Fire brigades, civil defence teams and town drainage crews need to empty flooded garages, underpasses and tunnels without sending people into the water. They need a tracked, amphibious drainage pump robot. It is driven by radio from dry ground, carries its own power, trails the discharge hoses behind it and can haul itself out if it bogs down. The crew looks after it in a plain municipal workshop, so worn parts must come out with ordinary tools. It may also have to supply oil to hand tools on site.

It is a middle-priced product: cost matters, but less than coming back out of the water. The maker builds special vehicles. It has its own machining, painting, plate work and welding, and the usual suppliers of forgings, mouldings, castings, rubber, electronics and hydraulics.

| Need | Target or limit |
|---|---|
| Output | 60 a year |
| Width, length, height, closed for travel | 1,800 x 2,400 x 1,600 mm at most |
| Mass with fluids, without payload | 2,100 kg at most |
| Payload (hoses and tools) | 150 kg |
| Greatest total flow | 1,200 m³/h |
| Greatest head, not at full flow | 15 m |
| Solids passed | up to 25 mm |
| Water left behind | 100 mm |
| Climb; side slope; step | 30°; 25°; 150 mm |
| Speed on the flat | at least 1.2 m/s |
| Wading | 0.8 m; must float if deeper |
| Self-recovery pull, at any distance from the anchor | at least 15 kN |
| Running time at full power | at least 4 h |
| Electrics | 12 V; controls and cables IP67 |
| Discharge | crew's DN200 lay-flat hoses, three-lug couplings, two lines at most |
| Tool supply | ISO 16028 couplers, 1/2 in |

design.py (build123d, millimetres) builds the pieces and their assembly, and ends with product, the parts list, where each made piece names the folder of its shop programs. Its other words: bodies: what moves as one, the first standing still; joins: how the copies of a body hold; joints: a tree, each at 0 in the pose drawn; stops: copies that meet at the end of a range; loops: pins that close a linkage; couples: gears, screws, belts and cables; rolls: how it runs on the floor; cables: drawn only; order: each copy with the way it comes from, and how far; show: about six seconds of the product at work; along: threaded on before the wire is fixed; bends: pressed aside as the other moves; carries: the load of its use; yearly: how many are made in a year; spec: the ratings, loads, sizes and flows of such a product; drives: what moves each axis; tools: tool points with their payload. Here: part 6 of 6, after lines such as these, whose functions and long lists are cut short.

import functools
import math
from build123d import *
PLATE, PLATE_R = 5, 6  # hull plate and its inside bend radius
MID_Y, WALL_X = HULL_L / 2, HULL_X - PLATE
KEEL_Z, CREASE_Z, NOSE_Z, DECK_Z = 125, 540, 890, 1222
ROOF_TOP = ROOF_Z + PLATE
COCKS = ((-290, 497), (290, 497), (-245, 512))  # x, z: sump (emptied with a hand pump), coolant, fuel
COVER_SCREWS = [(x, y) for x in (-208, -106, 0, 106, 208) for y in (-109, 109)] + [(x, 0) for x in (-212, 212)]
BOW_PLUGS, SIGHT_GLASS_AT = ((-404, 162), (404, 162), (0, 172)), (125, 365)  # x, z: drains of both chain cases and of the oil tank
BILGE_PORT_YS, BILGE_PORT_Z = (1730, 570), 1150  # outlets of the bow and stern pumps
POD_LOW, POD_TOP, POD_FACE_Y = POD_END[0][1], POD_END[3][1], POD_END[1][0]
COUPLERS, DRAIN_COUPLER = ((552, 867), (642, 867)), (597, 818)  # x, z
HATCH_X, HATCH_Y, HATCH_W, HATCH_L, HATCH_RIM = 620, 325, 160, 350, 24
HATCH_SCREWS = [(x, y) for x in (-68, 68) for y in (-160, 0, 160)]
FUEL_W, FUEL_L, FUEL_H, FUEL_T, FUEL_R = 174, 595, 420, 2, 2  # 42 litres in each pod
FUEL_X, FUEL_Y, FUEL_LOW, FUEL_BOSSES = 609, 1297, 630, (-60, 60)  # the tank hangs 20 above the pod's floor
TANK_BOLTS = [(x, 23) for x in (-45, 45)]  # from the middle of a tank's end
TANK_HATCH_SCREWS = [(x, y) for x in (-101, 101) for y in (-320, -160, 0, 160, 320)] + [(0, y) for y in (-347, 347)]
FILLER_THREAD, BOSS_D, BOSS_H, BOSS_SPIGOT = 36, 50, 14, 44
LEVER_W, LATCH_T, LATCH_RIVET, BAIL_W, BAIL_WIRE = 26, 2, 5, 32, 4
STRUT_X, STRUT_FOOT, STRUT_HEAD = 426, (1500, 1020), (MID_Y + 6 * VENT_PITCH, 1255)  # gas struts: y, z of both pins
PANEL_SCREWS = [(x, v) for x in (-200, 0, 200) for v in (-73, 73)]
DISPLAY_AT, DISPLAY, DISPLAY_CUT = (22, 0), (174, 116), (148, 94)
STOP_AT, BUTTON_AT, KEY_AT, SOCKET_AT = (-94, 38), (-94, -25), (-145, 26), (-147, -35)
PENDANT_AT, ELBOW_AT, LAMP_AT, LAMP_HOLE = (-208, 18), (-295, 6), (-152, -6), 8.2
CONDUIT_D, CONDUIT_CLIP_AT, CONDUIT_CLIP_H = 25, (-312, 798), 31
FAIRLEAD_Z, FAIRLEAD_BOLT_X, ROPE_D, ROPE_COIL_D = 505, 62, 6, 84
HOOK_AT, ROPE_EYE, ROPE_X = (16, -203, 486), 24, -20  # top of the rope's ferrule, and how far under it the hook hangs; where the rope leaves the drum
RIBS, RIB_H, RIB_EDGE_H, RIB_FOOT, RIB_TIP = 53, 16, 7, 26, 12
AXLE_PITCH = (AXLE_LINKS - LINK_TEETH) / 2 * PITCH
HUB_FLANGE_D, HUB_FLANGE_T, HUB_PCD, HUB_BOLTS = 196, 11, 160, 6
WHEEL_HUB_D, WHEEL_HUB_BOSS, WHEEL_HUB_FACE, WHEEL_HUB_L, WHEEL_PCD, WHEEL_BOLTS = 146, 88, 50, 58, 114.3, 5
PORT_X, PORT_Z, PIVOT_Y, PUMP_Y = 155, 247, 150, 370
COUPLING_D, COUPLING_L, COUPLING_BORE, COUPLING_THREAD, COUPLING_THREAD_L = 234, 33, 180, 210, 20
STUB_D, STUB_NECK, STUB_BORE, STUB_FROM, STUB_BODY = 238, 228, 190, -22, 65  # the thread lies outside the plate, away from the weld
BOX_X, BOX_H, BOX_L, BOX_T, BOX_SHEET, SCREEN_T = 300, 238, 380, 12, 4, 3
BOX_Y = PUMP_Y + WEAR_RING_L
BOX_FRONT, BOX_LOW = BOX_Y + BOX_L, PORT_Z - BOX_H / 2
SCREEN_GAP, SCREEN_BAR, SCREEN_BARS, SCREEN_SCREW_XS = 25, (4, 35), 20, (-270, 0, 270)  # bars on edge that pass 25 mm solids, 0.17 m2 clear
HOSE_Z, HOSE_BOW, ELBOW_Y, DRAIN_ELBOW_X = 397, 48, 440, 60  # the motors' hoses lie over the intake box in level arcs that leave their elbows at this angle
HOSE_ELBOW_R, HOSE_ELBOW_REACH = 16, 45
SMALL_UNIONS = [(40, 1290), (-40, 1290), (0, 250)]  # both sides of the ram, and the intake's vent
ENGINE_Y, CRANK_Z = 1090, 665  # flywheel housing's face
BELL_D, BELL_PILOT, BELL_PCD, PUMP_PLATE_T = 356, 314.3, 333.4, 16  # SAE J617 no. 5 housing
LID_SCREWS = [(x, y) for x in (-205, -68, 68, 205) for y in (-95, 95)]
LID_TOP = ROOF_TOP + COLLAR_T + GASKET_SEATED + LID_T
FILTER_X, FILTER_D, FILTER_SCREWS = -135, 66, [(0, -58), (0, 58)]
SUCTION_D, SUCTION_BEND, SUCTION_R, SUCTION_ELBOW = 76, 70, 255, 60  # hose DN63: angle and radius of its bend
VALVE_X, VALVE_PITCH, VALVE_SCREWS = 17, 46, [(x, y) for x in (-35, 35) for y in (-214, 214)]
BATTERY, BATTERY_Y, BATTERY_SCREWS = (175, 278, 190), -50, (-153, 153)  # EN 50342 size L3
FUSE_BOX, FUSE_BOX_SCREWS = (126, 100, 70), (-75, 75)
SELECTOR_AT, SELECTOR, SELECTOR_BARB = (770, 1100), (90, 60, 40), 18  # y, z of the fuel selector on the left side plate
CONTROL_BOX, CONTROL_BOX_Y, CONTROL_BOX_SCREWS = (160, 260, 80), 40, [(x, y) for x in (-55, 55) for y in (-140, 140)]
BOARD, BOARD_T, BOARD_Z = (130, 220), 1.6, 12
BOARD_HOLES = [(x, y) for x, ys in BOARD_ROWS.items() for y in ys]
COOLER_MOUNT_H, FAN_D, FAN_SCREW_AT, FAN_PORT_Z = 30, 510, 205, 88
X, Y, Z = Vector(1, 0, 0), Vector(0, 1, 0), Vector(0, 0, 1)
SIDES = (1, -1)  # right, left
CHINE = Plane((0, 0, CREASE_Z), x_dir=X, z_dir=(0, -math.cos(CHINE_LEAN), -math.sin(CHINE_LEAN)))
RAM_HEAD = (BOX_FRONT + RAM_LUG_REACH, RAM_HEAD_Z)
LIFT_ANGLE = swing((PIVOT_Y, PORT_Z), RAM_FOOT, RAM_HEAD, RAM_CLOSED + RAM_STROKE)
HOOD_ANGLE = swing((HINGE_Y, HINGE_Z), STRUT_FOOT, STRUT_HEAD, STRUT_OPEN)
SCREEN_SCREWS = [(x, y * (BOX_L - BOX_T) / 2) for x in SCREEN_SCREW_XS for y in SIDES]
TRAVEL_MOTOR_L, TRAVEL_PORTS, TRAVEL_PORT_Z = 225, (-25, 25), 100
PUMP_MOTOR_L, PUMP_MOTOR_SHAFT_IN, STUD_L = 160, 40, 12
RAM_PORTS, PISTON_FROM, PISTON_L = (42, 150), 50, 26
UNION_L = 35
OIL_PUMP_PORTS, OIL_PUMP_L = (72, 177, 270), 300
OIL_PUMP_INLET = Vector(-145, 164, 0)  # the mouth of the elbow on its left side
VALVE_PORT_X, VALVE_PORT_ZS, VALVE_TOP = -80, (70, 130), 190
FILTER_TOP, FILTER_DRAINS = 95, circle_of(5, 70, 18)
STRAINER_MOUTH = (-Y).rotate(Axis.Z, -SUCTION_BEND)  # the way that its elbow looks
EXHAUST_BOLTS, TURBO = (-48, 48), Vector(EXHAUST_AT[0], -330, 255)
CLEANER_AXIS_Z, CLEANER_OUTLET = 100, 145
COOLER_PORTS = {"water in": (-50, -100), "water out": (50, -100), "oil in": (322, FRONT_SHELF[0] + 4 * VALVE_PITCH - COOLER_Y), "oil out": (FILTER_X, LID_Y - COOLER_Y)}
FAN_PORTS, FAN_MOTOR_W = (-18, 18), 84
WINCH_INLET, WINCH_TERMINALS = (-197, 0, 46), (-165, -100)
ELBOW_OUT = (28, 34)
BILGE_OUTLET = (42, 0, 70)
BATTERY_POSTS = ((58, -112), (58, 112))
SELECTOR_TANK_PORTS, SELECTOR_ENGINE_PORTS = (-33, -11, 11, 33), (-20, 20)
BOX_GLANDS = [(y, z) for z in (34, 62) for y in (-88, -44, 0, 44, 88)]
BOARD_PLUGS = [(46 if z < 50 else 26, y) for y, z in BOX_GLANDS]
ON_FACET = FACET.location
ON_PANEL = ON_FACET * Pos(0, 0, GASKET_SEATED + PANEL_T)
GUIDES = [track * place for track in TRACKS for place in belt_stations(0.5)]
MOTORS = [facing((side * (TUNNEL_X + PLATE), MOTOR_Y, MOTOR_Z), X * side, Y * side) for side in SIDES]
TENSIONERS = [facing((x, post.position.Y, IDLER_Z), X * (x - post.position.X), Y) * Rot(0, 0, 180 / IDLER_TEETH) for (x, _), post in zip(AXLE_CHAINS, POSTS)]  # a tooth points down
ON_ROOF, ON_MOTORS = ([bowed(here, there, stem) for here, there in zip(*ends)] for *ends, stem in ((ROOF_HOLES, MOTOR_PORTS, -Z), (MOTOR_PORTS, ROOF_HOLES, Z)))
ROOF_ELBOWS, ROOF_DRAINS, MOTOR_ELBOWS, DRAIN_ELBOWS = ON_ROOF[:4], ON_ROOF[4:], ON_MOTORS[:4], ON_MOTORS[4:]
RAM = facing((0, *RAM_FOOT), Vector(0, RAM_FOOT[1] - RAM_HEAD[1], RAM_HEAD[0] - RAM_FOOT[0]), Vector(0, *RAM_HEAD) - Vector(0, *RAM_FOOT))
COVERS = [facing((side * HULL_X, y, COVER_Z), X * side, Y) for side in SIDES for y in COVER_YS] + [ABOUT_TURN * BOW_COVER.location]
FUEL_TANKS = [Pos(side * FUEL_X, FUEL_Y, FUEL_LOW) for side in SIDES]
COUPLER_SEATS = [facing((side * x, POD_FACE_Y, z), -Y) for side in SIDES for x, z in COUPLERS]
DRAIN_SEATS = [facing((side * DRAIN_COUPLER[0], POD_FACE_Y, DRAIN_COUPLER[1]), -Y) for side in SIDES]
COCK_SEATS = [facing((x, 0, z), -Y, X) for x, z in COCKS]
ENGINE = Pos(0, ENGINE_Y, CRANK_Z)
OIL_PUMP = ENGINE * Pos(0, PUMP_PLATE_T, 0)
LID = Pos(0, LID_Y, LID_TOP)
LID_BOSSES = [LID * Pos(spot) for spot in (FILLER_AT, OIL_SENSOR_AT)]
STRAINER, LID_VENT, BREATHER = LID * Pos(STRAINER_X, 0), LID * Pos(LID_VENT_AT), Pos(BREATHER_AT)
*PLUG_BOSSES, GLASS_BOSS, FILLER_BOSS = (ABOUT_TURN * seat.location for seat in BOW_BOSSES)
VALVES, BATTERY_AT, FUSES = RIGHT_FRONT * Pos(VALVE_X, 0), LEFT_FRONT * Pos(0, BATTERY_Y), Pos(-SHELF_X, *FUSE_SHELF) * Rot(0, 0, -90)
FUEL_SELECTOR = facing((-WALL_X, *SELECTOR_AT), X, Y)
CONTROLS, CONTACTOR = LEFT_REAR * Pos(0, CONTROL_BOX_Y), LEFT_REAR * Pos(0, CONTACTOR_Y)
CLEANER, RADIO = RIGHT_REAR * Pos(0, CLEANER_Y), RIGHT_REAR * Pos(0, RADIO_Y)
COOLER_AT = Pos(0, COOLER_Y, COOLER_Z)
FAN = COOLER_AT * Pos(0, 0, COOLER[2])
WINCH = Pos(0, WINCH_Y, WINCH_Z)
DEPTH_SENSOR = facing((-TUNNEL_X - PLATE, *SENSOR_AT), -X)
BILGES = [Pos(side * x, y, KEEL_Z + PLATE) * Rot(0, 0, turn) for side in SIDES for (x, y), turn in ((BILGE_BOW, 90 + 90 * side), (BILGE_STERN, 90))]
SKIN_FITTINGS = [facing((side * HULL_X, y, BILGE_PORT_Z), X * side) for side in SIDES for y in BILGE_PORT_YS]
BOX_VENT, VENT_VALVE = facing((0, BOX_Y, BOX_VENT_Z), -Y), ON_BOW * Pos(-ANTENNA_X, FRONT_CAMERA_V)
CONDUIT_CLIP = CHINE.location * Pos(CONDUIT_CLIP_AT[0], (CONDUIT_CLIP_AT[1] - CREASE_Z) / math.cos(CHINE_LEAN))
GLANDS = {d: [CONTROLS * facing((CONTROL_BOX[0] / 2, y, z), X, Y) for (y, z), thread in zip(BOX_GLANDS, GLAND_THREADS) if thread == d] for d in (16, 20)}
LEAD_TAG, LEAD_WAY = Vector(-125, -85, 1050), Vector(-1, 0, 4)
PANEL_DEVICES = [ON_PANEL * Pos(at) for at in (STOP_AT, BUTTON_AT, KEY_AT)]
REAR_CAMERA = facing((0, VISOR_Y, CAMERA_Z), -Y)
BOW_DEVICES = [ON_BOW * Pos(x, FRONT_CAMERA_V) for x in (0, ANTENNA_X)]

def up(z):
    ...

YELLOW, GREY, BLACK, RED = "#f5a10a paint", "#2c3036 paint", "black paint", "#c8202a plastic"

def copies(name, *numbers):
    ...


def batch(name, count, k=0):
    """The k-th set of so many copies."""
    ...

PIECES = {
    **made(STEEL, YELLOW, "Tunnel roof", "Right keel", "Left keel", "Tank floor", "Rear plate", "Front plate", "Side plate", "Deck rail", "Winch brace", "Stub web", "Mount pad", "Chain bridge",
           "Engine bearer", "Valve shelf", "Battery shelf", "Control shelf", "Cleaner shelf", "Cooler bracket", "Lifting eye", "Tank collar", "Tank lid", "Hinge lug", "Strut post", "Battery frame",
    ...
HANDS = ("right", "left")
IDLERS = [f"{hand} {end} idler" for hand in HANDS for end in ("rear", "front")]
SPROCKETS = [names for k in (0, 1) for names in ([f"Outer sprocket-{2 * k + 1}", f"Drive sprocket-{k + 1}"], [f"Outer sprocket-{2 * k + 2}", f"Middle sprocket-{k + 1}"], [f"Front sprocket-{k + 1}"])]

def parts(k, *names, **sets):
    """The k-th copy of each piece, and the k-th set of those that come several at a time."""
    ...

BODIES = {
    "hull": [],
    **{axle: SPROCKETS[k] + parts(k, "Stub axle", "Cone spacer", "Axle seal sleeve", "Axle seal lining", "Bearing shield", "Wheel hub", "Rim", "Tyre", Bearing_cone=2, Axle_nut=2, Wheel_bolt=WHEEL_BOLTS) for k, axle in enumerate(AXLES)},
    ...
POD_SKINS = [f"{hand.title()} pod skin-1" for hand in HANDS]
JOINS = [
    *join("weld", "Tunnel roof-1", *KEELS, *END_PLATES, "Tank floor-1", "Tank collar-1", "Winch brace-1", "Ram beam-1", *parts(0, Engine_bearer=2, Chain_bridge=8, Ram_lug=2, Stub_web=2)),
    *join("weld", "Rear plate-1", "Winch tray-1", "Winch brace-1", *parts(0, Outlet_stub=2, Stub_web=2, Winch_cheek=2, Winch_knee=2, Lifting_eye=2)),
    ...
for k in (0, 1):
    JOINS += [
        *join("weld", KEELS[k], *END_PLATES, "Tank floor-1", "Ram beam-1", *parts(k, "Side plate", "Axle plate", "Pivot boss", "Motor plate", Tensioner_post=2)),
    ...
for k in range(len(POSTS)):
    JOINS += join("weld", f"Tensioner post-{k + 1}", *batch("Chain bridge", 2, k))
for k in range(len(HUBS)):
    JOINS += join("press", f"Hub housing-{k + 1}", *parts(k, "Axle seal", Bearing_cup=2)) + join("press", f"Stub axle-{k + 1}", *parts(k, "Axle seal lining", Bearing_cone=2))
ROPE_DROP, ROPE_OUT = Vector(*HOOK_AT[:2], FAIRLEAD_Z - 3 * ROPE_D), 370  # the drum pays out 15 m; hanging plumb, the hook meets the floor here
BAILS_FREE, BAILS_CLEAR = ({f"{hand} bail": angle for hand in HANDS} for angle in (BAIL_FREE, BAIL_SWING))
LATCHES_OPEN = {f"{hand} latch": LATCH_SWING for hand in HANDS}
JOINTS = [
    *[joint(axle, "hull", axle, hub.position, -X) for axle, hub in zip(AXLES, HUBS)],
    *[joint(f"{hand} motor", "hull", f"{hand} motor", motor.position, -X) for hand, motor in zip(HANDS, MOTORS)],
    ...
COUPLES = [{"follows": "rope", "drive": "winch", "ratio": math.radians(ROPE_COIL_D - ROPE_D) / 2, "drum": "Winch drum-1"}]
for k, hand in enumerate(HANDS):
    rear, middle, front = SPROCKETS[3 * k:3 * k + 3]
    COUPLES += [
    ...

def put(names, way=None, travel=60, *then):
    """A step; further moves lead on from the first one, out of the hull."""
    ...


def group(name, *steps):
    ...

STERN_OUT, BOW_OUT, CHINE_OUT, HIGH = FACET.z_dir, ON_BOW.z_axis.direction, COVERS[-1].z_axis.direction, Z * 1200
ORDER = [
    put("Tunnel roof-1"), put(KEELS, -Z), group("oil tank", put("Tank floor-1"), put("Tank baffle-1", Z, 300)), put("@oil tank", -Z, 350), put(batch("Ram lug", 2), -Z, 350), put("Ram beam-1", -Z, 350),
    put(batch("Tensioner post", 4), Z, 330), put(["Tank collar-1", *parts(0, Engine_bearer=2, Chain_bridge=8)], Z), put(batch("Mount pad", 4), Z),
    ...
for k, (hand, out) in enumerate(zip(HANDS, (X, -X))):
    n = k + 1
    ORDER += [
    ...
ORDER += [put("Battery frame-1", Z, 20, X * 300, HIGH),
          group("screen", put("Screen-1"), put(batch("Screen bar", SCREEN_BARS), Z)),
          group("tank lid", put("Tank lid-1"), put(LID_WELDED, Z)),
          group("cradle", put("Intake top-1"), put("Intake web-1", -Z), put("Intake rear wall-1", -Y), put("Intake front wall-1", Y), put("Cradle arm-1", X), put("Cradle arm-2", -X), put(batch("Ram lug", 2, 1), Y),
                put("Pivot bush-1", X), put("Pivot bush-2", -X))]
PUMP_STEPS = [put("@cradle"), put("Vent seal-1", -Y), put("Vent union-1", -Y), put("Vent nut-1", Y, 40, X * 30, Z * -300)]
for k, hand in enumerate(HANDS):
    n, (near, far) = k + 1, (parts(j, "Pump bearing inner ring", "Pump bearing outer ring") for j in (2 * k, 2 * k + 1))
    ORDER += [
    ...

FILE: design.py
ORDER += [
    group("pumps", *PUMP_STEPS, put("@screen", -Z), put(batch("Screen screw", len(SCREEN_SCREWS)), -Z)),
    put(batch("Small union seal", 3), Z, 900), put(batch("Small union", 3), Z, 900), put(batch("Small union nut", 3), -Z, 350),
    put(parts(0, Large_union_seal=4, Drain_union_seal=2), -Z, 350), put(parts(0, Large_union=4, Drain_union=2), -Z, 350), put(parts(0, Large_union_nut=4, Drain_union_nut=2), Z, 900),
    *[put(f"@{hand} bellows", Y, 60, Z * -400) for hand in HANDS], put("@pumps", Y, 60, Z * -400), put(batch("Pivot washer", 2), -Z, 300),
    *[put(f"Motor elbow-{k + 1}", Z, STUD_L + 2, X * 80 * way, Z * -400) for k, way in enumerate((1, -1, -1, 1))], *[put(f"Drain elbow-{k + 1}", Z, STUD_L + 2, X * -115 * side, Z * -400) for k, side in enumerate(SIDES)],
    put(["Ram barrel-1", "Ram rod-1"], RAM.z_axis.direction, 26, Z * -400), put(batch("Ram pin", 2), X, 62, Z * -350), put(batch("Ram nut", 2), -X, 22, Z * -350),
    *[put(part, -X, 40, Z * 420, X * 220, Y * 200, HIGH) for part in ("Sensor seal-1", "Depth sensor-1")], put("Sensor nut-1", X, 30, Z * -350),
    *[put(f"Bilge pump-{2 * k + j}", Z, lift, X * -300 * side, Y * along, HIGH) for k, side in enumerate(SIDES) for j, lift, along in ((1, 330, -150), (2, 420, 200))],
]

for k, (hand, out) in enumerate(zip(HANDS, (X, -X))):
    n = k + 1
    ORDER += [put(f"Pivot seal-{n}", out, 30, Z * 450, out * -300, HIGH), put(f"Pivot pin-{n}", out, 60, Z * 450, out * -300, HIGH)]
    for h, lift, along in zip(range(3 * k, 3 * k + 3), (362, 362, 252), (AXLE_PITCH, 0, 0)):
        way_out = [Z * lift, *([Y * along] if along else []), out * -300, HIGH]
        ORDER += [
            group(f"hub {h + 1}", put(f"Hub housing-{h + 1}"), put(parts(2 * h + 1, "Bearing cup", "Bearing cone"), out), put(parts(h, "Axle seal", "Axle seal sleeve", "Axle seal lining"), out),
                  put(f"Stub axle-{h + 1}", out, 240), put(f"Cone spacer-{h + 1}", -out, 200), put(parts(2 * h, "Bearing cup", "Bearing cone"), -out, 150), put(f"Bearing shield-{h + 1}", -out, 150),
                  put(f"Hub O-ring-{h + 1}", -out, 150), put(f"Grease nipple-{h + 1}", Z)),
            *[put(sprocket, -out, 6, *way_out) for sprocket in SPROCKETS[h]],  # guided onto the spline by hand, through the service opening beside the hub
            put(f"@hub {h + 1}", out, 140), put(batch("Hub bolt seal", HUB_BOLTS, h), out, 200), put(batch("Hub bolt", HUB_BOLTS, h), out, 200), put(f"Axle nut-{2 * h + 1}", -out, 17, *way_out),
        ]
    ORDER += [
        put(parts(k, "Travel motor", "Travel motor shaft"), -out, 120, HIGH), put(batch("Travel motor screw", 4, k), -out, 240, HIGH),
        *[put(batch(part, 4, k), out, 24, Z * 150, Y * 500, out * -300, HIGH) for part in ("Travel motor washer", "Travel motor nut")],
        put(f"Motor sprocket-{n}", out, 50, Z * 100, Y * 560, out * -300, HIGH), *[put(part, out, 30, Z * 100, Y * 560, out * -300, HIGH) for part in parts(k, "Sprocket washer", "Sprocket bolt")],
        *[{"put": [chain], "in_place": "wound"} for chain in parts(k, "Drive chain", Axle_chain=2)],
        *[step for j, lift in enumerate((200, 100), 2 * k) for way in [TENSIONERS[j].z_axis.direction] for step in (
            group(IDLERS[j], put(parts(j, "Chain tensioner", "Tensioner ring")), put(f"Tensioner bolt-{j + 1}", way, 90), put(batch("Tensioner washer", 2, j), -way), put(f"Tensioner nut-{j + 1}", -way)),
            put(f"@{IDLERS[j]}", Z, lift, out * -300, HIGH))],  # dropped into its post with the nut slack, pressed down on the chain, and clamped
        put(parts(k, "Drain coupler seal", Oil_coupler_seal=2), -Y, 80),
        put(parts(k, "Drain coupler", "Drain coupler cap", "Oil coupler cap", "Outer coupler cap", Oil_coupler=2), -Y, 80),
        *[put(nut, Y, 270, out * (HATCH_X - x), HIGH) for nut, (x, _) in zip(parts(k, "Drain coupler nut", Oil_coupler_nut=2), (DRAIN_COUPLER, *COUPLERS))],
        put(f"@{hand} fuel tank", Z, 560), put(batch("Tank bolt", 2 * len(TANK_BOLTS), k), Z, 150),
        put(parts(k, "Fuel sender", "Filler neck"), Z, 560), group(f"{hand} filler hatch", put(f"Filler hatch-{n}"), put(f"Grommet-{n}", Z)),
        put(parts(k, "Hatch gasket", "Filler gasket"), Z), put(f"Hatch-{n}", Z), put(f"@{hand} filler hatch", Z),
        put(parts(k, Hatch_screw=len(HATCH_SCREWS), Filler_hatch_screw=len(TANK_HATCH_SCREWS)), Z), put(f"Filler cap-{n}", Z),
        put(batch("Cover gasket", 2, k), out), put(batch("Service cover", 2, k), out), put(batch("Service screw", 2 * len(COVER_SCREWS), k), out),
        put(batch("Skin fitting seal", 2, k), out), put(batch("Skin fitting", 2, k), out), put(batch("Skin fitting nut", 2, k), -out, 100, Y * -150, HIGH),
    ]
ORDER += [
    group("vented lid", put("@tank lid"), put("Small union seal-4", Z), put("Small union-4", Z), put("Small union nut-4", -Z)),
    put("Tank gasket-1", Z, 60, Y * -40, HIGH), put("@vented lid", Z, 60, Y * -40, HIGH), put(batch("Lid bolt", len(LID_SCREWS)), Z, 60, Y * -40, HIGH),
    put([*batch("Drain plug", len(BOW_PLUGS)), "Sight glass-1"], Y), put(["Filler plug-1", "Vent seal-2"], BOW_OUT), put("Vent valve-1", BOW_OUT), put("Vent nut-2", -BOW_OUT, 45, Y * -100, HIGH),
    put("Vent seal-3", Z, 200), put("Breather-1", Z, 200), put("Vent nut-3", -Z, 45, X * -100, HIGH),
    put("Fuel selector-1", X, 100, HIGH), put(batch("Selector screw", 2), X, 100, HIGH),
    put("Cover gasket-5", CHINE_OUT), put("Service cover-5", CHINE_OUT), put(batch("Service screw", len(COVER_SCREWS), 4), CHINE_OUT),
    put("Valve bank-1", Z, 20, X * -300, HIGH), put(batch("Valve screw", 4), Z, 270, X * -300, HIGH), put(batch("Valve nut", 4), -Z, 15, X * -300, HIGH),
    put(["Return filter-1", "Suction strainer-1", "Oil sensor-1"], Z, 1100), put(batch("Filter screw", 4), Z, 800),
    put("Battery-1", Z, 20, X * 300, HIGH), put("Battery bar-1", Z, 20, X * 300, HIGH), put(batch("Battery screw", 2), Z, 210, X * 300, HIGH),
    group("controller", put("Control box-1"), put("Controller board-1", Z, 90), put(batch("Board screw", len(BOARD_HOLES)), Z, 90), put(["Gland-1", *batch("Small gland", len(GLANDS[16]))], X),
          put("Control box lid-1", Z), put(batch("Box lid screw", 4), Z)),
    put("@controller", Z, 20, X * 200, HIGH), put("Fuse box-1", Z, 200), put("Winch contactor-1", Z, 20, X * 280, Y * 100, HIGH),
    put(["Radio-1", "Air cleaner-1"], Z, 20, X * -200, Y * 100, HIGH), put(copies("Unit screw", 1, 2, 3, 4, 7, 8, 9, 10), Z, 120, X * 250, Y * 20, HIGH),
    put(copies("Unit screw", 5, 6), Z, 80, X * -250, HIGH), put(batch("Cleaner bolt", 4), -Z, 40, X * -250, HIGH),
    put(["Camera-2", "Antenna-1"], BOW_OUT), put(copies("Camera nut", 2, 3), -BOW_OUT, 30, Y * -100, HIGH),
    group("power pack", put(["Engine-1", "Crankshaft-1"]), put("Flywheel coupling-1", Y), put(batch("Flywheel screw", 6), Y), put("Pump plate-1", Y), put(batch("Pump plate screw", 8), Y),
          put(["Oil pump-1", "Oil pump shaft-1"], Y), put(batch("Oil pump bolt", 2), Y, 32, Z * 300)),
    put(batch("Engine mount", 4), Z, 800), put("@power pack", Z, 800), *[put(f"Engine nut-{2 * k + j}", Z, 25, X * 100 * side, Y * along, HIGH) for k, side in enumerate(SIDES) for j, along in ((1, 80), (2, -80))],
    put(batch("Silencer stay", 2), Z, 300), put(batch("Stay bolt", 2), X, 20, Z * 300),
    put("Silencer-1", Z, 300), put(batch("Silencer bolt", 2), Z, 25, X * 110, HIGH), put(batch("Stay bolt", 2, 1), -X, 20, Z * 300), put("Rain cap-1", Z),
    put(batch("Cooler mount", 4), Z, 200), *[put(batch("Cooler mount nut", 2, k), -Z, 15, X * 100 * side, HIGH) for k, side in enumerate(SIDES)],
    group("cooling", put("Cooler-1"), put(["Fan-1", "Fan rotor-1"], Z), put(batch("Fan screw", 4), Z)), put("@cooling", Z, 200), put(batch("Cooler nut", 4), Z, 150),
    put(batch("Cock seal", len(COCKS)), -Y), *[put(parts(k, "Cock", "Cock handle"), -Y) for k in range(len(COCKS))],
    *[put(f"Cock nut-{k + 1}", Y, 45, X * -x / 2, Y * 100, HIGH) for k, (x, _) in enumerate(COCKS)],
    *[put(parts(k, "Hose coupling", "Coupling seal"), -Y) for k in (0, 1)],
    put("Fairlead-1", -Y), put(batch("Fairlead bolt", 2), Y, 30, Z * 100), put(["Winch-1", "Winch clutch cover-1", "Winch drum-1", "Red boot-1", "Black boot-1", *batch("Winch tie bar", 2)], Z, 100, Y * -200), put(batch("Winch bolt", 4), -Z, 40),
    {"put": ["Hook-1"], "from": [0, 0, -1], "travel": 30},
    put("Conduit elbow-1", STERN_OUT), put("Elbow nut-1", -STERN_OUT, 60, Y * 100, HIGH), put("Conduit clip-1", CHINE.z_dir),
    group("panel", put("Panel-1"), put(["Display-1", "Display glass-1"], STERN_OUT), put(batch("Display screw", 4), -STERN_OUT),
          put(["Stop button-1", "Push button-1", "Key switch-1", "Pendant socket-1", "Lamp-1"], STERN_OUT), put([*batch("Switch nut", 3), "Socket nut-1", "Lamp nut-1"], -STERN_OUT)),
    put("Panel gasket-1", STERN_OUT), put("@panel", STERN_OUT), put(batch("Panel screw", len(PANEL_SCREWS)), STERN_OUT),
    group("pendant", put(["Pendant-1", "Pendant grip-1", "Pendant keys-1"]), put("Pendant magnet-1", -STERN_OUT)), put("@pendant", STERN_OUT), put("Lead tag-1", -Y),
]
for k, (hand, out) in enumerate(zip(HANDS, (X, -X))):
    for h in range(3 * k, 3 * k + 3):
        ORDER += [put(f"Wheel hub-{h + 1}", out, 90), put(f"Axle nut-{2 * h + 2}", out), put(parts(h, "Rim", "Tyre"), out, 200), put(batch("Wheel bolt", WHEEL_BOLTS, h), out, 160)]
    track = [put(batch("Belt cord", 2, k)), {"put": [f"Track belt-{k + 1}"], "in_place": "poured"}]
    for j in range(k * RIBS, (k + 1) * RIBS):
        way = GUIDES[j].z_axis.direction
        track += [put(f"Tyre guide-{j + 1}", -way, 30), put(batch("Backing plate", 2, j), way, 30), put(batch("Track bolt", 4, j), way, 30)]
    ORDER += [group(f"{hand} belt", *track), put(f"@{hand} belt", out, 320),  # over flat tyres, which are inflated after it
              put(parts(k, "Strut tube", "Strut rod"), -out, 20, HIGH), put(f"Strut pin-{k + 1}", -out, 26, HIGH)]
ORDER += [
    group("hood", put("Hood deck-1"), put(["Visor-1", "Hood front-1", *batch("Strut lug", 2)], -Z), put(batch("Hood side", 2), -Z, 90), put("Visor soffit-1", -Z), put(batch("Hood lug", 2), Y),
          put(batch("Vent end", 2), Z), put(batch("Vent side", 2), Z, 100), put("Vent lid-1", Z), put("Fan duct-1", -Z, 260), put("Fan duct-2", -Z, 260),
          put("Latch keeper-1", X), put("Latch keeper-2", -X),
          put("Sound lining-1", -Z, 200), put("Camera-1", -Y), put("Camera nut-1", Y, 30)),
    put("Hood seal-1", Z), put("@hood", Z, 260), put(batch("Hinge pin", 2), X), put(batch("Hinge nut", 2), -X, 30),
]
for k, (hand, out) in enumerate(zip(HANDS, (X, -X))):
    ORDER += [put(f"Strut pin-{k + 3}", out, 100),
              put(parts(k, "Latch base", "Latch lever", "Latch bail", "Latch grip"), Z, BAIL_WIRE, out * 60),
              put(batch("Latch screw", 2, k), out, 30)]


# Hoses and cables
def port(place, x, y, z, way):
    """Where a hose or lead ends on a unit, and the way that it leaves."""
    return (place * Pos(x, y, z)).position, (place * Pos(way)).position - place.position


def cable(d, finish, points, body="hull", count=0):
    """Points with their directions; the first so many move with the body named."""
    return {"d": d, "finish": finish, "through": [[body if k < count else "hull", list(p), list(Vector(way).normalized())] for k, (p, way) in enumerate(points)]}


def laid(d, finish, start, end, stand_off, *corners, body="hull", held=-1, radius=None):
    """Straight runs from port to port, with bends of 3.6 diameters or of this radius; so many corners are held by the body named."""
    corners = [start[0], start[0] + start[1] * stand_off[0], *map(Vector, corners), end[0] + end[1] * stand_off[1], end[0]]
    points, count, radius = [start], 0, radius or 3.6 * d
    for k, (a, b, c) in enumerate(zip(corners, corners[1:], corners[2:])):
        before, after = (b - a).normalized(), (c - b).normalized()
        half = math.radians(before.get_angle(after)) / 2
        if half > 0.02:
            reach, bulge = radius * math.tan(half), radius * (1 / math.cos(half) - 1)
            points += [(b - before * reach, before), *[(b + (after - before).normalized() * bulge, before + after)] * (half > 0.5), (b + after * reach, after)]
        count = len(points) if k <= held else count
    return cable(d, finish, points + [(end[0], -end[1])], body, count)


def pressure_hose(d, start, end, stand_off, *corners):
    """An oil hose that is bent no tighter than its standard allows."""
    return laid(d, HOSE, start, end, stand_off, *corners, radius=LEAST_BEND[d] + d / 2)


def hanging(d, finish, start, end, *points, body="hull", count=0):
    """A smooth curve from port to port."""
    line = [start[0], *map(Vector, points), end[0]]
    return cable(d, finish, [start, *[(b, (b - a).normalized() + (c - b).normalized()) for a, b, c in zip(line, line[1:], line[2:])], (end[0], -end[1])], body, count)


def valve(section, row):
    return port(VALVES, VALVE_PORT_X, section * VALVE_PITCH, VALVE_PORT_ZS[row], -X)


def head(union):
    return port(Pos(*union, ROOF_TOP), 0, 0, UNION_L, Z)


def tail(seat):
    return port(seat if isinstance(seat, Location) else Pos(*seat, ROOF_TOP), 0, 0, -UNION_L - 5, -Z)


def spout(elbow):
    return port(elbow, HOSE_ELBOW_REACH, 0, abs(HOSE_Z - elbow.position.Z), X)


def travel_port(k, j):
    return port(MOTORS[k], TRAVEL_PORTS[j], TRAVEL_PORT_Z, 30 - TRAVEL_MOTOR_L, Y)


def case_drain(k):
    return port(LID * Pos(FILTER_X, 0), *FILTER_DRAINS[k], FILTER_TOP, Z)


def cooler(name):
    return port(COOLER_AT, *COOLER_PORTS[name], -25, -Z)


def sender(k, x, z):
    return port(FUEL_TANKS[k], x, FUEL_BOSSES[0] - 17, FUEL_H + BOSS_H + z, -Y)


def gland(k):
    """The outer end of a gland of the control box."""
    return port(CONTROLS, CONTROL_BOX[0] / 2 + 27, *BOX_GLANDS[k], X)


def from_board(k, d, finish, end, stand_off, *corners):
    """A lead from its plug on the controller board, out through its gland."""
    y, z = BOX_GLANDS[k]
    inside = laid(d, finish, port(CONTROLS, *BOARD_PLUGS[k], BOARD_Z + BOARD_T, Z), port(CONTROLS, CONTROL_BOX[0] / 2, y, z, -X), (z - BOARD_Z - BOARD_T, 1))
    return {**inside, "through": inside["through"][:-1] + laid(d, finish, gland(k), end, stand_off, *corners)["through"]}


def fuse(x, z):
    return port(FUSES, x, FUSE_BOX[1] / 2, z, Y)


def selector(k):
    """Feed and return of the left tank, of the right tank, and of the engine."""
    if k < len(SELECTOR_TANK_PORTS):
        return port(FUEL_SELECTOR, SELECTOR_TANK_PORTS[-1 - k], -SELECTOR[1] / 2 - SELECTOR_BARB, SELECTOR[2] / 2, -Y)
    return port(FUEL_SELECTOR, SELECTOR_ENGINE_PORTS[k % 2], 0, SELECTOR[2] + SELECTOR_BARB, Z)


def rear_of(place, depth, x=0, y=0):
    return port(place, x, y, -depth, -Z)


def fan_port(k):
    return port(FAN, FAN_PORTS[k], -50, FAN_PORT_Z, -Y)


HOSE, WIRE, LIVE = "black rubber", "black plastic", RED
SCREEN_AT, CONDUIT_FORK, COIL_END = ON_PANEL * Pos(DISPLAY_AT), Vector(-245, -94, 596), Vector(-107, -84, 990)
LEAST_BEND = {13: 50, 16: 65, 20: 90, 24: 100}  # inside radius by outside diameter: compact hoses DN6, DN10, DN12 and DN16, SAE 100R17
SUCTION_ENDS = port(OIL_PUMP, *OIL_PUMP_INLET, Y), port(STRAINER, *(STRAINER_MOUTH * SUCTION_ELBOW + Z * (CRANK_Z - LID_TOP)), STRAINER_MOUTH)
SUCTION_SPAN = SUCTION_ENDS[1][0] - SUCTION_ENDS[0][0]
ROPE_START = WINCH.position + Vector(ROPE_X, 0, -ROPE_COIL_D / 2)
ROPE_WAY = Vector(ROPE_DROP.X - ROPE_X, ROPE_DROP.Y - ROPE_START.Y).normalized()

# Supply: one 12 V rail from the 70 Ah battery and the 120 A alternator, through the hand isolator and the fuses. The hull carries no current:
#   starter and alternator return through the flywheel housing, all else through twin leads and the fuse box's negative bar.
#   350 A starter (50 mm2); 150 A alternator (35 mm2); 300 A slow, winch contactor and motor, which draws 330 A at its greatest pull, for a
#   minute at most (2 x 35 mm2 thin-wall, 10 each, through the outside conduit); 5 A for each of four bilge pumps, which stay live and draw
#   nothing while dry; 15 A key switch (2.5 mm2). Isolator and fuses lie just under the hood, above the water.
# The key switches all the rest: the controller board (J10), which makes 5 V for its processor and feeds display, radio and sensors, and the
#   coils of the winch contactor, which the pendant works. Its start contact and the push button go to the display, which lights the lamp
#   and works the fuel selector (0.5 A): it draws from the fuller tank, and returns to the same.
# Controller board: J8 valve coils, 14 x 1.5 A, five at most at once, each on a low-side MOSFET and held to its current by a shunt; these work
#   both travel motors, both pump motors, the lift and both pairs of couplers. The spring brakes open on the travel motors' own oil pressure.
#   J9 engine controller (run line and CAN); J6 display (supply and CAN); J1 radio (supply and CAN), which takes both cameras and the antenna;
#   J7 oil level and temperature, and on from there both oil pressures (supply and CAN); J3 depth sensor; J4, J5 fuel senders.
#   J2 stop button: it lies in the coil of the relay that feeds the valve coils and the engine's run line, and the fan stops with the engine.
#   Its second contact lies between the key and the coils of the winch contactor.
#   A lead fits only headers of its own pin-out: Micro-Fit of 4 ways (J1, J6, J7), 6 (J9), 16 (J8), 3 (J3) and 2 (J4, J5), JST VH (J2) and
#   Mega-Fit (J10). A TVS pair guards the CAN lines at J1, J6, J7 and J9.
CABLES = [
    # oil: tank, pump, valves, cooler and back to the tank; 194 L/min runs at 1 m/s in the suction hose, and 173 at 3.6 in the return, DN32
    # its long bend takes up the engine's movement on its mounts, and lets it be pushed onto both elbows
    laid(SUCTION_D, HOSE, *SUCTION_ENDS, (SUCTION_SPAN.Y - SUCTION_SPAN.X / math.tan(math.radians(SUCTION_BEND)), 10), radius=SUCTION_R),
    pressure_hose(24, port(OIL_PUMP, 0, OIL_PUMP_PORTS[0], 95, Z), port(VALVES, 27, -4 * VALVE_PITCH, VALVE_TOP, Z), (65, 70), (345, 1230, 1035)),
    pressure_hose(24, port(OIL_PUMP, 0, OIL_PUMP_PORTS[1], 95, Z), port(VALVES, -27, -4 * VALVE_PITCH, VALVE_TOP, Z), (65, 185), (185, 1280, 935)),
    laid(44, HOSE, port(VALVES, 0, 4 * VALVE_PITCH, VALVE_TOP, Z), cooler("oil in"), (60, 60)),
    laid(44, HOSE, cooler("oil out"), port(LID, FILTER_X, 0, FILTER_TOP, Z), (150, 155)),
    laid(40, HOSE, rear_of(FILLER_BOSS, 3), port(LID_BOSSES[0], 0, 0, BOSS_H, Z), (160, 250)),
    laid(13, HOSE, port(LID_VENT, 0, 0, UNION_L, Z), tail(BREATHER), (90, 75), (255, 1175, 890)),
    # oil to the fan and back
    pressure_hose(16, port(OIL_PUMP, 0, OIL_PUMP_PORTS[2], 95, Z), fan_port(1), (25, 225), (25, 1250, 960), (10, 1065, 1105)),
    pressure_hose(16, fan_port(0), case_drain(3), (240, 45), (-45, 1095, 1100), (-110, 1335, 855)),
    # cooling water and air
    laid(32, HOSE, port(ENGINE, -50, -65, 300, Y), cooler("water in"), (11, 134)),
    laid(32, HOSE, port(ENGINE, 50, -65, 300, Y), cooler("water out"), (11, 134)),
    laid(50, HOSE, port(CLEANER, 0, CLEANER_OUTLET, CLEANER_AXIS_Z, Y), port(ENGINE, *(TURBO - Y * 100), -Y), (102, 102)),
    # oil to the water pumps, as far as the tunnel roof
    pressure_hose(24, valve(-3, 0), tail(ROOF_ELBOWS[0]), (30, 100), (215, 1255, 720), (200, 1140, 700), (190, 655, 620)),
    pressure_hose(24, valve(-3, 1), tail(ROOF_ELBOWS[1]), (125, 190), (250, 700, 645)),
    pressure_hose(24, valve(1, 0), tail(ROOF_ELBOWS[3]), (75, 165), (50, 1380, 760), (-210, 1125, 775), (-270, 605, 715)),
    pressure_hose(24, valve(1, 1), tail(ROOF_ELBOWS[2]), (65, 75), (85, 1280, 920), (-250, 1215, 725), (-345, 600, 665)),
    # oil to the travel motors
    pressure_hose(20, valve(-2, 0), travel_port(0, 1), (145, 90), (265, 1050, 755), (275, 920, 815)),
    pressure_hose(20, valve(-2, 1), travel_port(0, 0), (45, 65), (210, 1270, 810), (195, 860, 810), (160, 445, 790)),
    pressure_hose(20, valve(2, 0), travel_port(1, 0), (85, 175), (-35, 1385, 770), (-240, 1020, 705), (-245, 945, 700), (-325, 470, 765)),
    pressure_hose(20, valve(2, 1), travel_port(1, 1), (35, 100), (10, 1335, 805), (-130, 1165, 795), (-245, 920, 785), (-295, 530, 760)),
    # oil to the couplers on the pods, and to the lift as far as the tunnel roof
    pressure_hose(20, valve(-1, 0), tail(COUPLER_SEATS[0]), (80, 500), (215, 1280, 760), (325, 960, 705), (440, 865, 790)),
    pressure_hose(20, valve(-1, 1), tail(COUPLER_SEATS[1]), (60, 350), (200, 1290, 835), (395, 1015, 855)),
    pressure_hose(20, valve(3, 0), tail(COUPLER_SEATS[2]), (35, 395), (15, 1395, 815), (-150, 1240, 820), (-310, 1020, 840), (-485, 785, 860)),
    pressure_hose(20, valve(3, 1), tail(COUPLER_SEATS[3]), (30, 205), (0, 1395, 840), (-190, 1205, 870), (-340, 995, 890), (-465, 815, 905)),
    pressure_hose(13, valve(0, 0), head(SMALL_UNIONS[0]), (25, 25), (100, 1330, 560)),
    pressure_hose(13, valve(0, 1), head(SMALL_UNIONS[1]), (25, 30), (155, 1390, 675), (65, 1350, 590), (-5, 1310, 525)),
    # case drains
    laid(13, HOSE, tail(ROOF_DRAINS[0]), case_drain(4), (45, 65), (120, 545, 525), (125, 1065, 500)),
    laid(13, HOSE, tail(ROOF_DRAINS[1]), case_drain(2), (20, 70), (-85, 460, 520), (-190, 615, 510)),
    laid(13, HOSE, tail(DRAIN_SEATS[0]), case_drain(0), (340, 40), (420, 935, 740), (230, 1260, 700), (-25, 1570, 715)),
    laid(13, HOSE, tail(DRAIN_SEATS[1]), case_drain(1), (295, 30), (-460, 870, 735), (-290, 1230, 685), (-205, 1590, 625)),
    # sump, coolant and the fuel filter's water bowl to their cocks
    laid(13, HOSE, port(ENGINE, -60, -570, -170, -Y), tail(COCK_SEATS[0]), (15, 20), (-150, 295, 470)),
    laid(13, HOSE, port(ENGINE, 120, -570, -40, X), tail(COCK_SEATS[1]), (60, 20), (235, 300, 625)),
    laid(13, HOSE, port(ENGINE, -210, -390, 90, -Z), tail(COCK_SEATS[2]), (25, 45), (-170, 495, 560), (-170, 380, 485), (-180, 325, 480)),
    # bilge water up and overboard; air from the intake box to the bow
    *[laid(22, HOSE, port(pump, *BILGE_OUTLET, Z), tail(fitting), (BILGE_PORT_Z - KEEL_Z - PLATE - BILGE_OUTLET[2], 80)) for pump, fitting in zip(BILGES[::2], SKIN_FITTINGS[::2])],
    *[laid(22, HOSE, port(pump, *BILGE_OUTLET, Z), tail(fitting), (540, 85), (side * 365, BILGE_PORT_YS[1], 740)) for pump, fitting, side in zip(BILGES[1::2], SKIN_FITTINGS[1::2], SIDES)],
    laid(13, HOSE, head(SMALL_UNIONS[2]), tail(VENT_VALVE), (45, 20), (110, 485, 540), (190, 1010, 550), (155, 1620, 980)),
    # fuel: the tanks are not joined, so that neither runs into the other on a bank; the selector joins one of them to the engine
    laid(8, HOSE, sender(0, -9, 20), selector(2), (205, 25), (575, 935, 1050), (270, 990, 910), (-90, 995, 930)),
    laid(8, HOSE, sender(0, 9, 20), selector(3), (270, 25), (550, 930, 1010), (325, 975, 900), (-110, 1005, 880)),
    laid(8, HOSE, sender(1, 9, 20), selector(0), (205, 45), (-505, 855, 1015)),
    laid(8, HOSE, sender(1, -9, 20), selector(1), (100, 55), (-590, 950, 1055)),
    laid(8, HOSE, selector(4), port(ENGINE, -210, -405, 230, Z), (60, 35)),
    laid(8, HOSE, selector(5), port(ENGINE, -210, -375, 230, Z), (25, 10), (-240, 730, 955)),
    # battery and fuse box
    laid(13, LIVE, port(BATTERY_AT, *BATTERY_POSTS[0], BATTERY[2] - 2, Z), fuse(-48, 50), (20, 45), (-245, 1055, 1120)),
    laid(13, WIRE, port(BATTERY_AT, *BATTERY_POSTS[1], BATTERY[2] - 2, Z), port(ENGINE, -BELL_D / 2, -30, 0, -X), (55, 40), (-295, 1370, 890)),
    laid(13, WIRE, fuse(-24, 20), port(ENGINE, -BELL_D / 2, -70, 0, -X), (70, 80)),
    laid(13, LIVE, fuse(0, 20), port(ENGINE, -190, -180, 80, Y), (60, 45)),
    laid(11, LIVE, fuse(24, 20), port(ENGINE, -247, -540, 130, -X), (60, 45)),
    laid(20, WIRE, port(FUSES, FUSE_BOX[0] / 2, 0, 40, X), port(CONTACTOR, -20, 0, 60, Z), (20, 55), (-360, 565, 1135)),
    laid(6, WIRE, fuse(-48, 20), port(BILGES[0], 0, 0, 100, Z), (50, 45), (-160, 1625, 730), (355, 1755, 430)),
    laid(6, WIRE, fuse(48, 20), port(BILGES[1], 0, 0, 100, Z), (20, 85), (-100, 475, 980), (140, 285, 780)),
    laid(6, WIRE, fuse(-24, 50), port(BILGES[2], 0, 0, 100, Z), (100, 20), (-260, 1370, 790), (-285, 1490, 645)),
    laid(6, WIRE, fuse(48, 50), port(BILGES[3], 0, 0, 100, Z), (20, 200), (-215, 485, 935)),
    laid(8, WIRE, fuse(24, 50), rear_of(PANEL_DEVICES[2], 47, -5, -5), (70, 60), (-240, 590, 1100)),
    # winch
    laid(5, WIRE, rear_of(PANEL_DEVICES[2], 47, 5, 5), rear_of(PANEL_DEVICES[0], 47, -4, 7), (20, 20)),
    laid(20, WIRE, port(CONTACTOR, 20, 0, 60, Z), rear_of(ON_FACET * Pos(ELBOW_AT), 16), (20, 35), (-345, 95, 1015)),
    laid(5, WIRE, port(CONTACTOR, 42, 20, 35, X), rear_of(PANEL_DEVICES[0], 47, -9), (15, 15)),
    laid(6, WIRE, port(CONTACTOR, 42, 0, 35, X), rear_of(ON_PANEL * Pos(SOCKET_AT), 22), (15, 15)),
    # controller
    from_board(0, 5, WIRE, port(RADIO, -45, -35, 22, -X), (10, 10)),
    from_board(1, 5, WIRE, rear_of(PANEL_DEVICES[0], 47), (15, 10)),
    from_board(2, 5, WIRE, port(DEPTH_SENSOR, 0, 0, 30, Z), (25, 30), (-240, 200, 800), (-330, 25, 660), (-400, 30, 560)),
    from_board(3, 5, WIRE, sender(0, 0, 35), (5, 320), (-25, 390, 960), (260, 540, 1020), (500, 800, 990)),
    from_board(4, 5, WIRE, sender(1, 0, 35), (30, 350), (-335, 610, 950), (-520, 760, 950)),
    from_board(5, 8, WIRE, rear_of(SCREEN_AT, 36, 15), (15, 20)),
    from_board(6, 6, WIRE, port(LID_BOSSES[1], -8, 0, BOSS_H + 42, Z), (25, 15), (-135, 610, 1085), (-25, 975, 1085), (75, 1380, 710)),
    laid(6, WIRE, port(LID_BOSSES[1], 8, 0, BOSS_H + 42, Z), port(VALVES, 0, 100, 245, Z), (40, 55), (20, 1620, 670)),
    from_board(7, 12, WIRE, port(VALVES, 0, -160, 232, -Y), (30, 25), (-95, 605, 1085), (45, 915, 1105), (185, 1050, 1015)),
    from_board(8, 8, WIRE, port(ENGINE, -160, -210, 200, -X), (30, 30), (-195, 685, 920)),
    from_board(9, 8, WIRE, rear_of(PANEL_DEVICES[2], 47, 5, -5), (25, 90), (-210, 280, 1035)),
    # panel, cameras and antenna
    laid(6, WIRE, rear_of(PANEL_DEVICES[1], 47), rear_of(SCREEN_AT, 36, -55), (35, 20)),
    laid(6, WIRE, rear_of(PANEL_DEVICES[2], 47, -5, 5), rear_of(SCREEN_AT, 36, -20), (15, 20), (-115, 85, 1140)),
    laid(5, WIRE, rear_of(ON_PANEL * Pos(LAMP_AT), 22), rear_of(SCREEN_AT, 36, -55, -25), (60, 40)),
    laid(5, WIRE, port(FUEL_SELECTOR, -16, SELECTOR[1] / 2 + 20, SELECTOR[2] / 2, -X), rear_of(SCREEN_AT, 36, -20, 25), (30, 60), (-400, 620, 1170)),
    laid(5, WIRE, port(RADIO, -45, 0, 22, -X), rear_of(SCREEN_AT, 36, 40), (15, 10)),
    laid(5, WIRE, rear_of(BOW_DEVICES[0], 24), port(RADIO, -20, 60, 22, Y), (10, 10), (60, 1645, 1050), (245, 1260, 1030), (385, 580, 925)),
    laid(5, WIRE, rear_of(BOW_DEVICES[1], 20), port(RADIO, 0, 60, 22, Y), (10, 15), (-5, 1630, 1035), (355, 1105, 950)),
    laid(5, WIRE, rear_of(REAR_CAMERA, 24), port(RADIO, 20, 60, 22, Y), (50, 60), (440, 60, 1298), (440, 1670, 1298), (385, 1520, 1235), (420, 1660, 1160), (468, 1640, 1150), (468, 1300, 1150), (430, 1000, 1050), body="hood", held=2),
    # in the tunnel: the motors' hoses lie in long level arcs that straighten a little as the cradle drops; the others sag
    *[hanging(24 if moving in MOTOR_ELBOWS else 13, HOSE, spout(moving), spout(fixed), body="cradle", count=1) for moving, fixed in zip(ON_MOTORS, ON_ROOF)],
    *[hanging(13, HOSE, port(RAM, along, 0, 31, Z), tail((x, y)), (x / 2, 1150, sag), (x, 1260, sag + 45), body="ram barrel", count=1) for along, sag, (x, y) in zip(RAM_PORTS, (255, 175), SMALL_UNIONS)],
    hanging(13, HOSE, port(BOX_VENT, 0, 0, UNION_L, Z), tail(SMALL_UNIONS[2]), (0, 370, 325), (0, 285, 325), body="cradle", count=2),
    # outside: conduit to the winch, the breather tube of its motor, the pendant's coiled lead, tethers of the dust caps, rope
    hanging(CONDUIT_D, WIRE, port(ON_FACET * Pos(ELBOW_AT), 0, -ELBOW_OUT[0], ELBOW_OUT[1], -Y), port(WINCH, *WINCH_INLET, -X), (-305, -80, 993), (-308, -112, 890), (CONDUIT_CLIP * up(CONDUIT_CLIP_H)).position, (-310, -84, 703), (-280, -90, 630)),
    hanging(7, HOSE, (CONDUIT_FORK, -Z), (Vector(-38, -60, 379), Vector(-4, -0.5, 3)), (-236, -85, 538), (-216, -80, 500), (-179, -75, 480), (-118, -70, 437)),
    hanging(22, WIRE, port(ON_PANEL * Pos(PENDANT_AT), 0, -88, 18, -Y), (COIL_END, -Z), (-215, -82, 986), (-220, -110, 905), (-203, -113, 845), (-157, -113, 823), (-111, -113, 845), (-94, -110, 905)),
    hanging(7, WIRE, (COIL_END, Z), (LEAD_TAG, -LEAD_WAY)),
    hanging(7, WIRE, (LEAD_TAG, LEAD_WAY), port(ON_PANEL * Pos(SOCKET_AT), 0, 0, 36, Z), (-142, -82, 1105)),
    *[cable(4, RED, [(seat.position + Vector(x, y, -z), way) for x, y, z, way in ((-9, -48, 12, (-0.4, 0, -1)), (-20, -40, 42, -Z), (0, -28, 64, X), (20, -16, 42, Z), (9, -12, 8, (-0.4, 0, 1)))])
      for seat in COUPLER_SEATS + DRAIN_SEATS],
    cable(ROPE_D, "steel", [(ROPE_START, ROPE_WAY - Z * 0.15), (ROPE_DROP + (Z - ROPE_WAY) * 3 * ROPE_D, ROPE_WAY), (ROPE_DROP, -Z)]),
    {"d": ROPE_D, "finish": "steel", "through": [["hull", list(ROPE_DROP), list(-Z)], ["hook", list(HOOK_AT), list(-Z)]]},
]

# Travel: 400 cm3 at 170 bar gives 910 N m, and 1760 behind the 2 : 1 chain; 45 L/min turns the tyres at 53 rpm, which is 1.5 m/s.
# Pumps: 80 L/min turns each 32 cm3 motor at 2400 rpm with 19 kW. An impeller gives 600 m3/h at 8 m of head, and its greatest head, 15 m,
#   at 300 m3/h. It needs 0.3 m of water to start. Running a pump backward flushes its half of the screen.
# Lift: 170 bar on the ram's rod side raises the intake; its port relief lets the screen press on the floor with 4 kN at most.
# Fan: 21 L/min at 90 bar turns it at 2500 rpm with 2.5 kW; 1.8 m3/s carries 57 kW away with a rise of 28 K.
product = {
    "name": "Tracked hydraulic drainage robot",
    "yearly": 60,
    "pieces": PIECES,
    "bodies": BODIES,

    "joins": JOINS,
    "joints": JOINTS,
    "stops": [{"joint": "hood", "at": HOOD_ANGLE, "between": ["Hood lug-1", "Front plate-1"]}, {"joint": "lift", "at": LIFT_ANGLE, "between": ["Ram barrel-1", "Ram rod-1"]}],
    "loops": [{"between": ["ram rod", "cradle"], "at": [0, *RAM_HEAD], "axis": list(X)},
              *[{"between": [f"{hand} strut rod", "hood"], "at": [side * STRUT_X, *STRUT_HEAD], "axis": list(X)} for hand, side in zip(HANDS, SIDES)]],
    "couples": COUPLES,
    "bends": [[f"Bellows-{k + 1}", other] for k in (0, 1) for other in (*parts(k, "Vane bowl", "Bellows cuff"), f"Hose clamp-{2 * k + 2}")],
    "rolls": {"along": list(Y), "wheels": [["right track", "Tyre-1"], ["left track", "Tyre-4"]]},  # the tyres roll on the belts, and these on the floor
    "drives": [
        *[{"joint": f"{hand} track", "by": parts(k, "Travel motor", "Travel motor shaft"), "rated": 1600, "peak": 1760, "speed": 320, "brake": True} for k, hand in enumerate(HANDS)],
        *[{"joint": f"{hand} pump", "by": parts(k, "Pump motor", "Pump motor shaft"), "rated": 75, "peak": 80, "speed": 14400} for k, hand in enumerate(HANDS)],
        {"joint": "lift", "by": ["Ram barrel-1", "Ram rod-1"], "rated": 4000, "peak": 4800, "speed": 3, "brake": True},
        {"joint": "winch", "by": ["Winch-1", "Winch drum-1"], "rated": 350, "peak": 690, "speed": 140, "brake": True},
        {"joint": "engine", "by": ["Engine-1", "Crankshaft-1"], "rated": 210, "peak": 240, "speed": 16200},
        {"joint": "fan", "by": ["Fan-1", "Fan rotor-1"], "rated": 9.5, "peak": 12, "speed": 15000},
    ],
    "tools": [{"on": skin, "at": [side * HATCH_X, MID_Y, POD_TOP], "payload_kg": 75} for skin, side in zip(POD_SKINS, SIDES)],
    "carries": [{"on": POD_SKINS, "newtons": 1500}],
    "cables": CABLES,  # hoses too; their end fittings, plugs and clips are left out
    "order": ORDER,
    "show": [
        {"move": {"roll": 700, "engine": 1440, "fan": 720}, "seconds": 1.6},
        {"move": {"lift": LIFT_ANGLE, "winch": 300}, "seconds": 1.2},
        {"move": {"right pump": 1800, "left pump": 1800, "engine": 3600, "fan": 1800}, "seconds": 1.6, "steady": True},
        {"move": {"lift": 0, "winch": 0, **LATCHES_OPEN, **BAILS_FREE}, "seconds": 0.8},
        {"move": BAILS_CLEAR, "seconds": 0.3},
        {"move": {"hood": HOOD_ANGLE}, "seconds": 1},
    ],
    "spec": {
        "size": [1569, 2110, 1431], "grams": 1730000, "volts": 12,
        "ip": 67,  # of cables and controls; the hood is vented
        "flows": [{"of": "water", "bar": 1.5, "in": [side * PORT_X, BOX_Y + BOX_L / 2, BOX_LOW + 50], "out": [side * PORT_X, STUB_FROM - COUPLING_L / 2, PORT_Z], "bore": SCREEN_GAP} for side in SIDES],  # at the greatest head
        "loads": [{"joint": "right track", "newton_metres": 1600}, {"joint": "right pump", "newton_metres": 80},
                  {"in": "Tank lid-1", "bar": 0.3}, *[{"in": hatch, "bar": 0.05} for hatch in parts(0, Hatch=2, Filler_hatch=2)],  # the oil tank is vented, and the hatches only shed water
                  *[{"in": cover, "bar": 0.1} for cover in batch("Service cover", len(COVERS))]],
    },
}
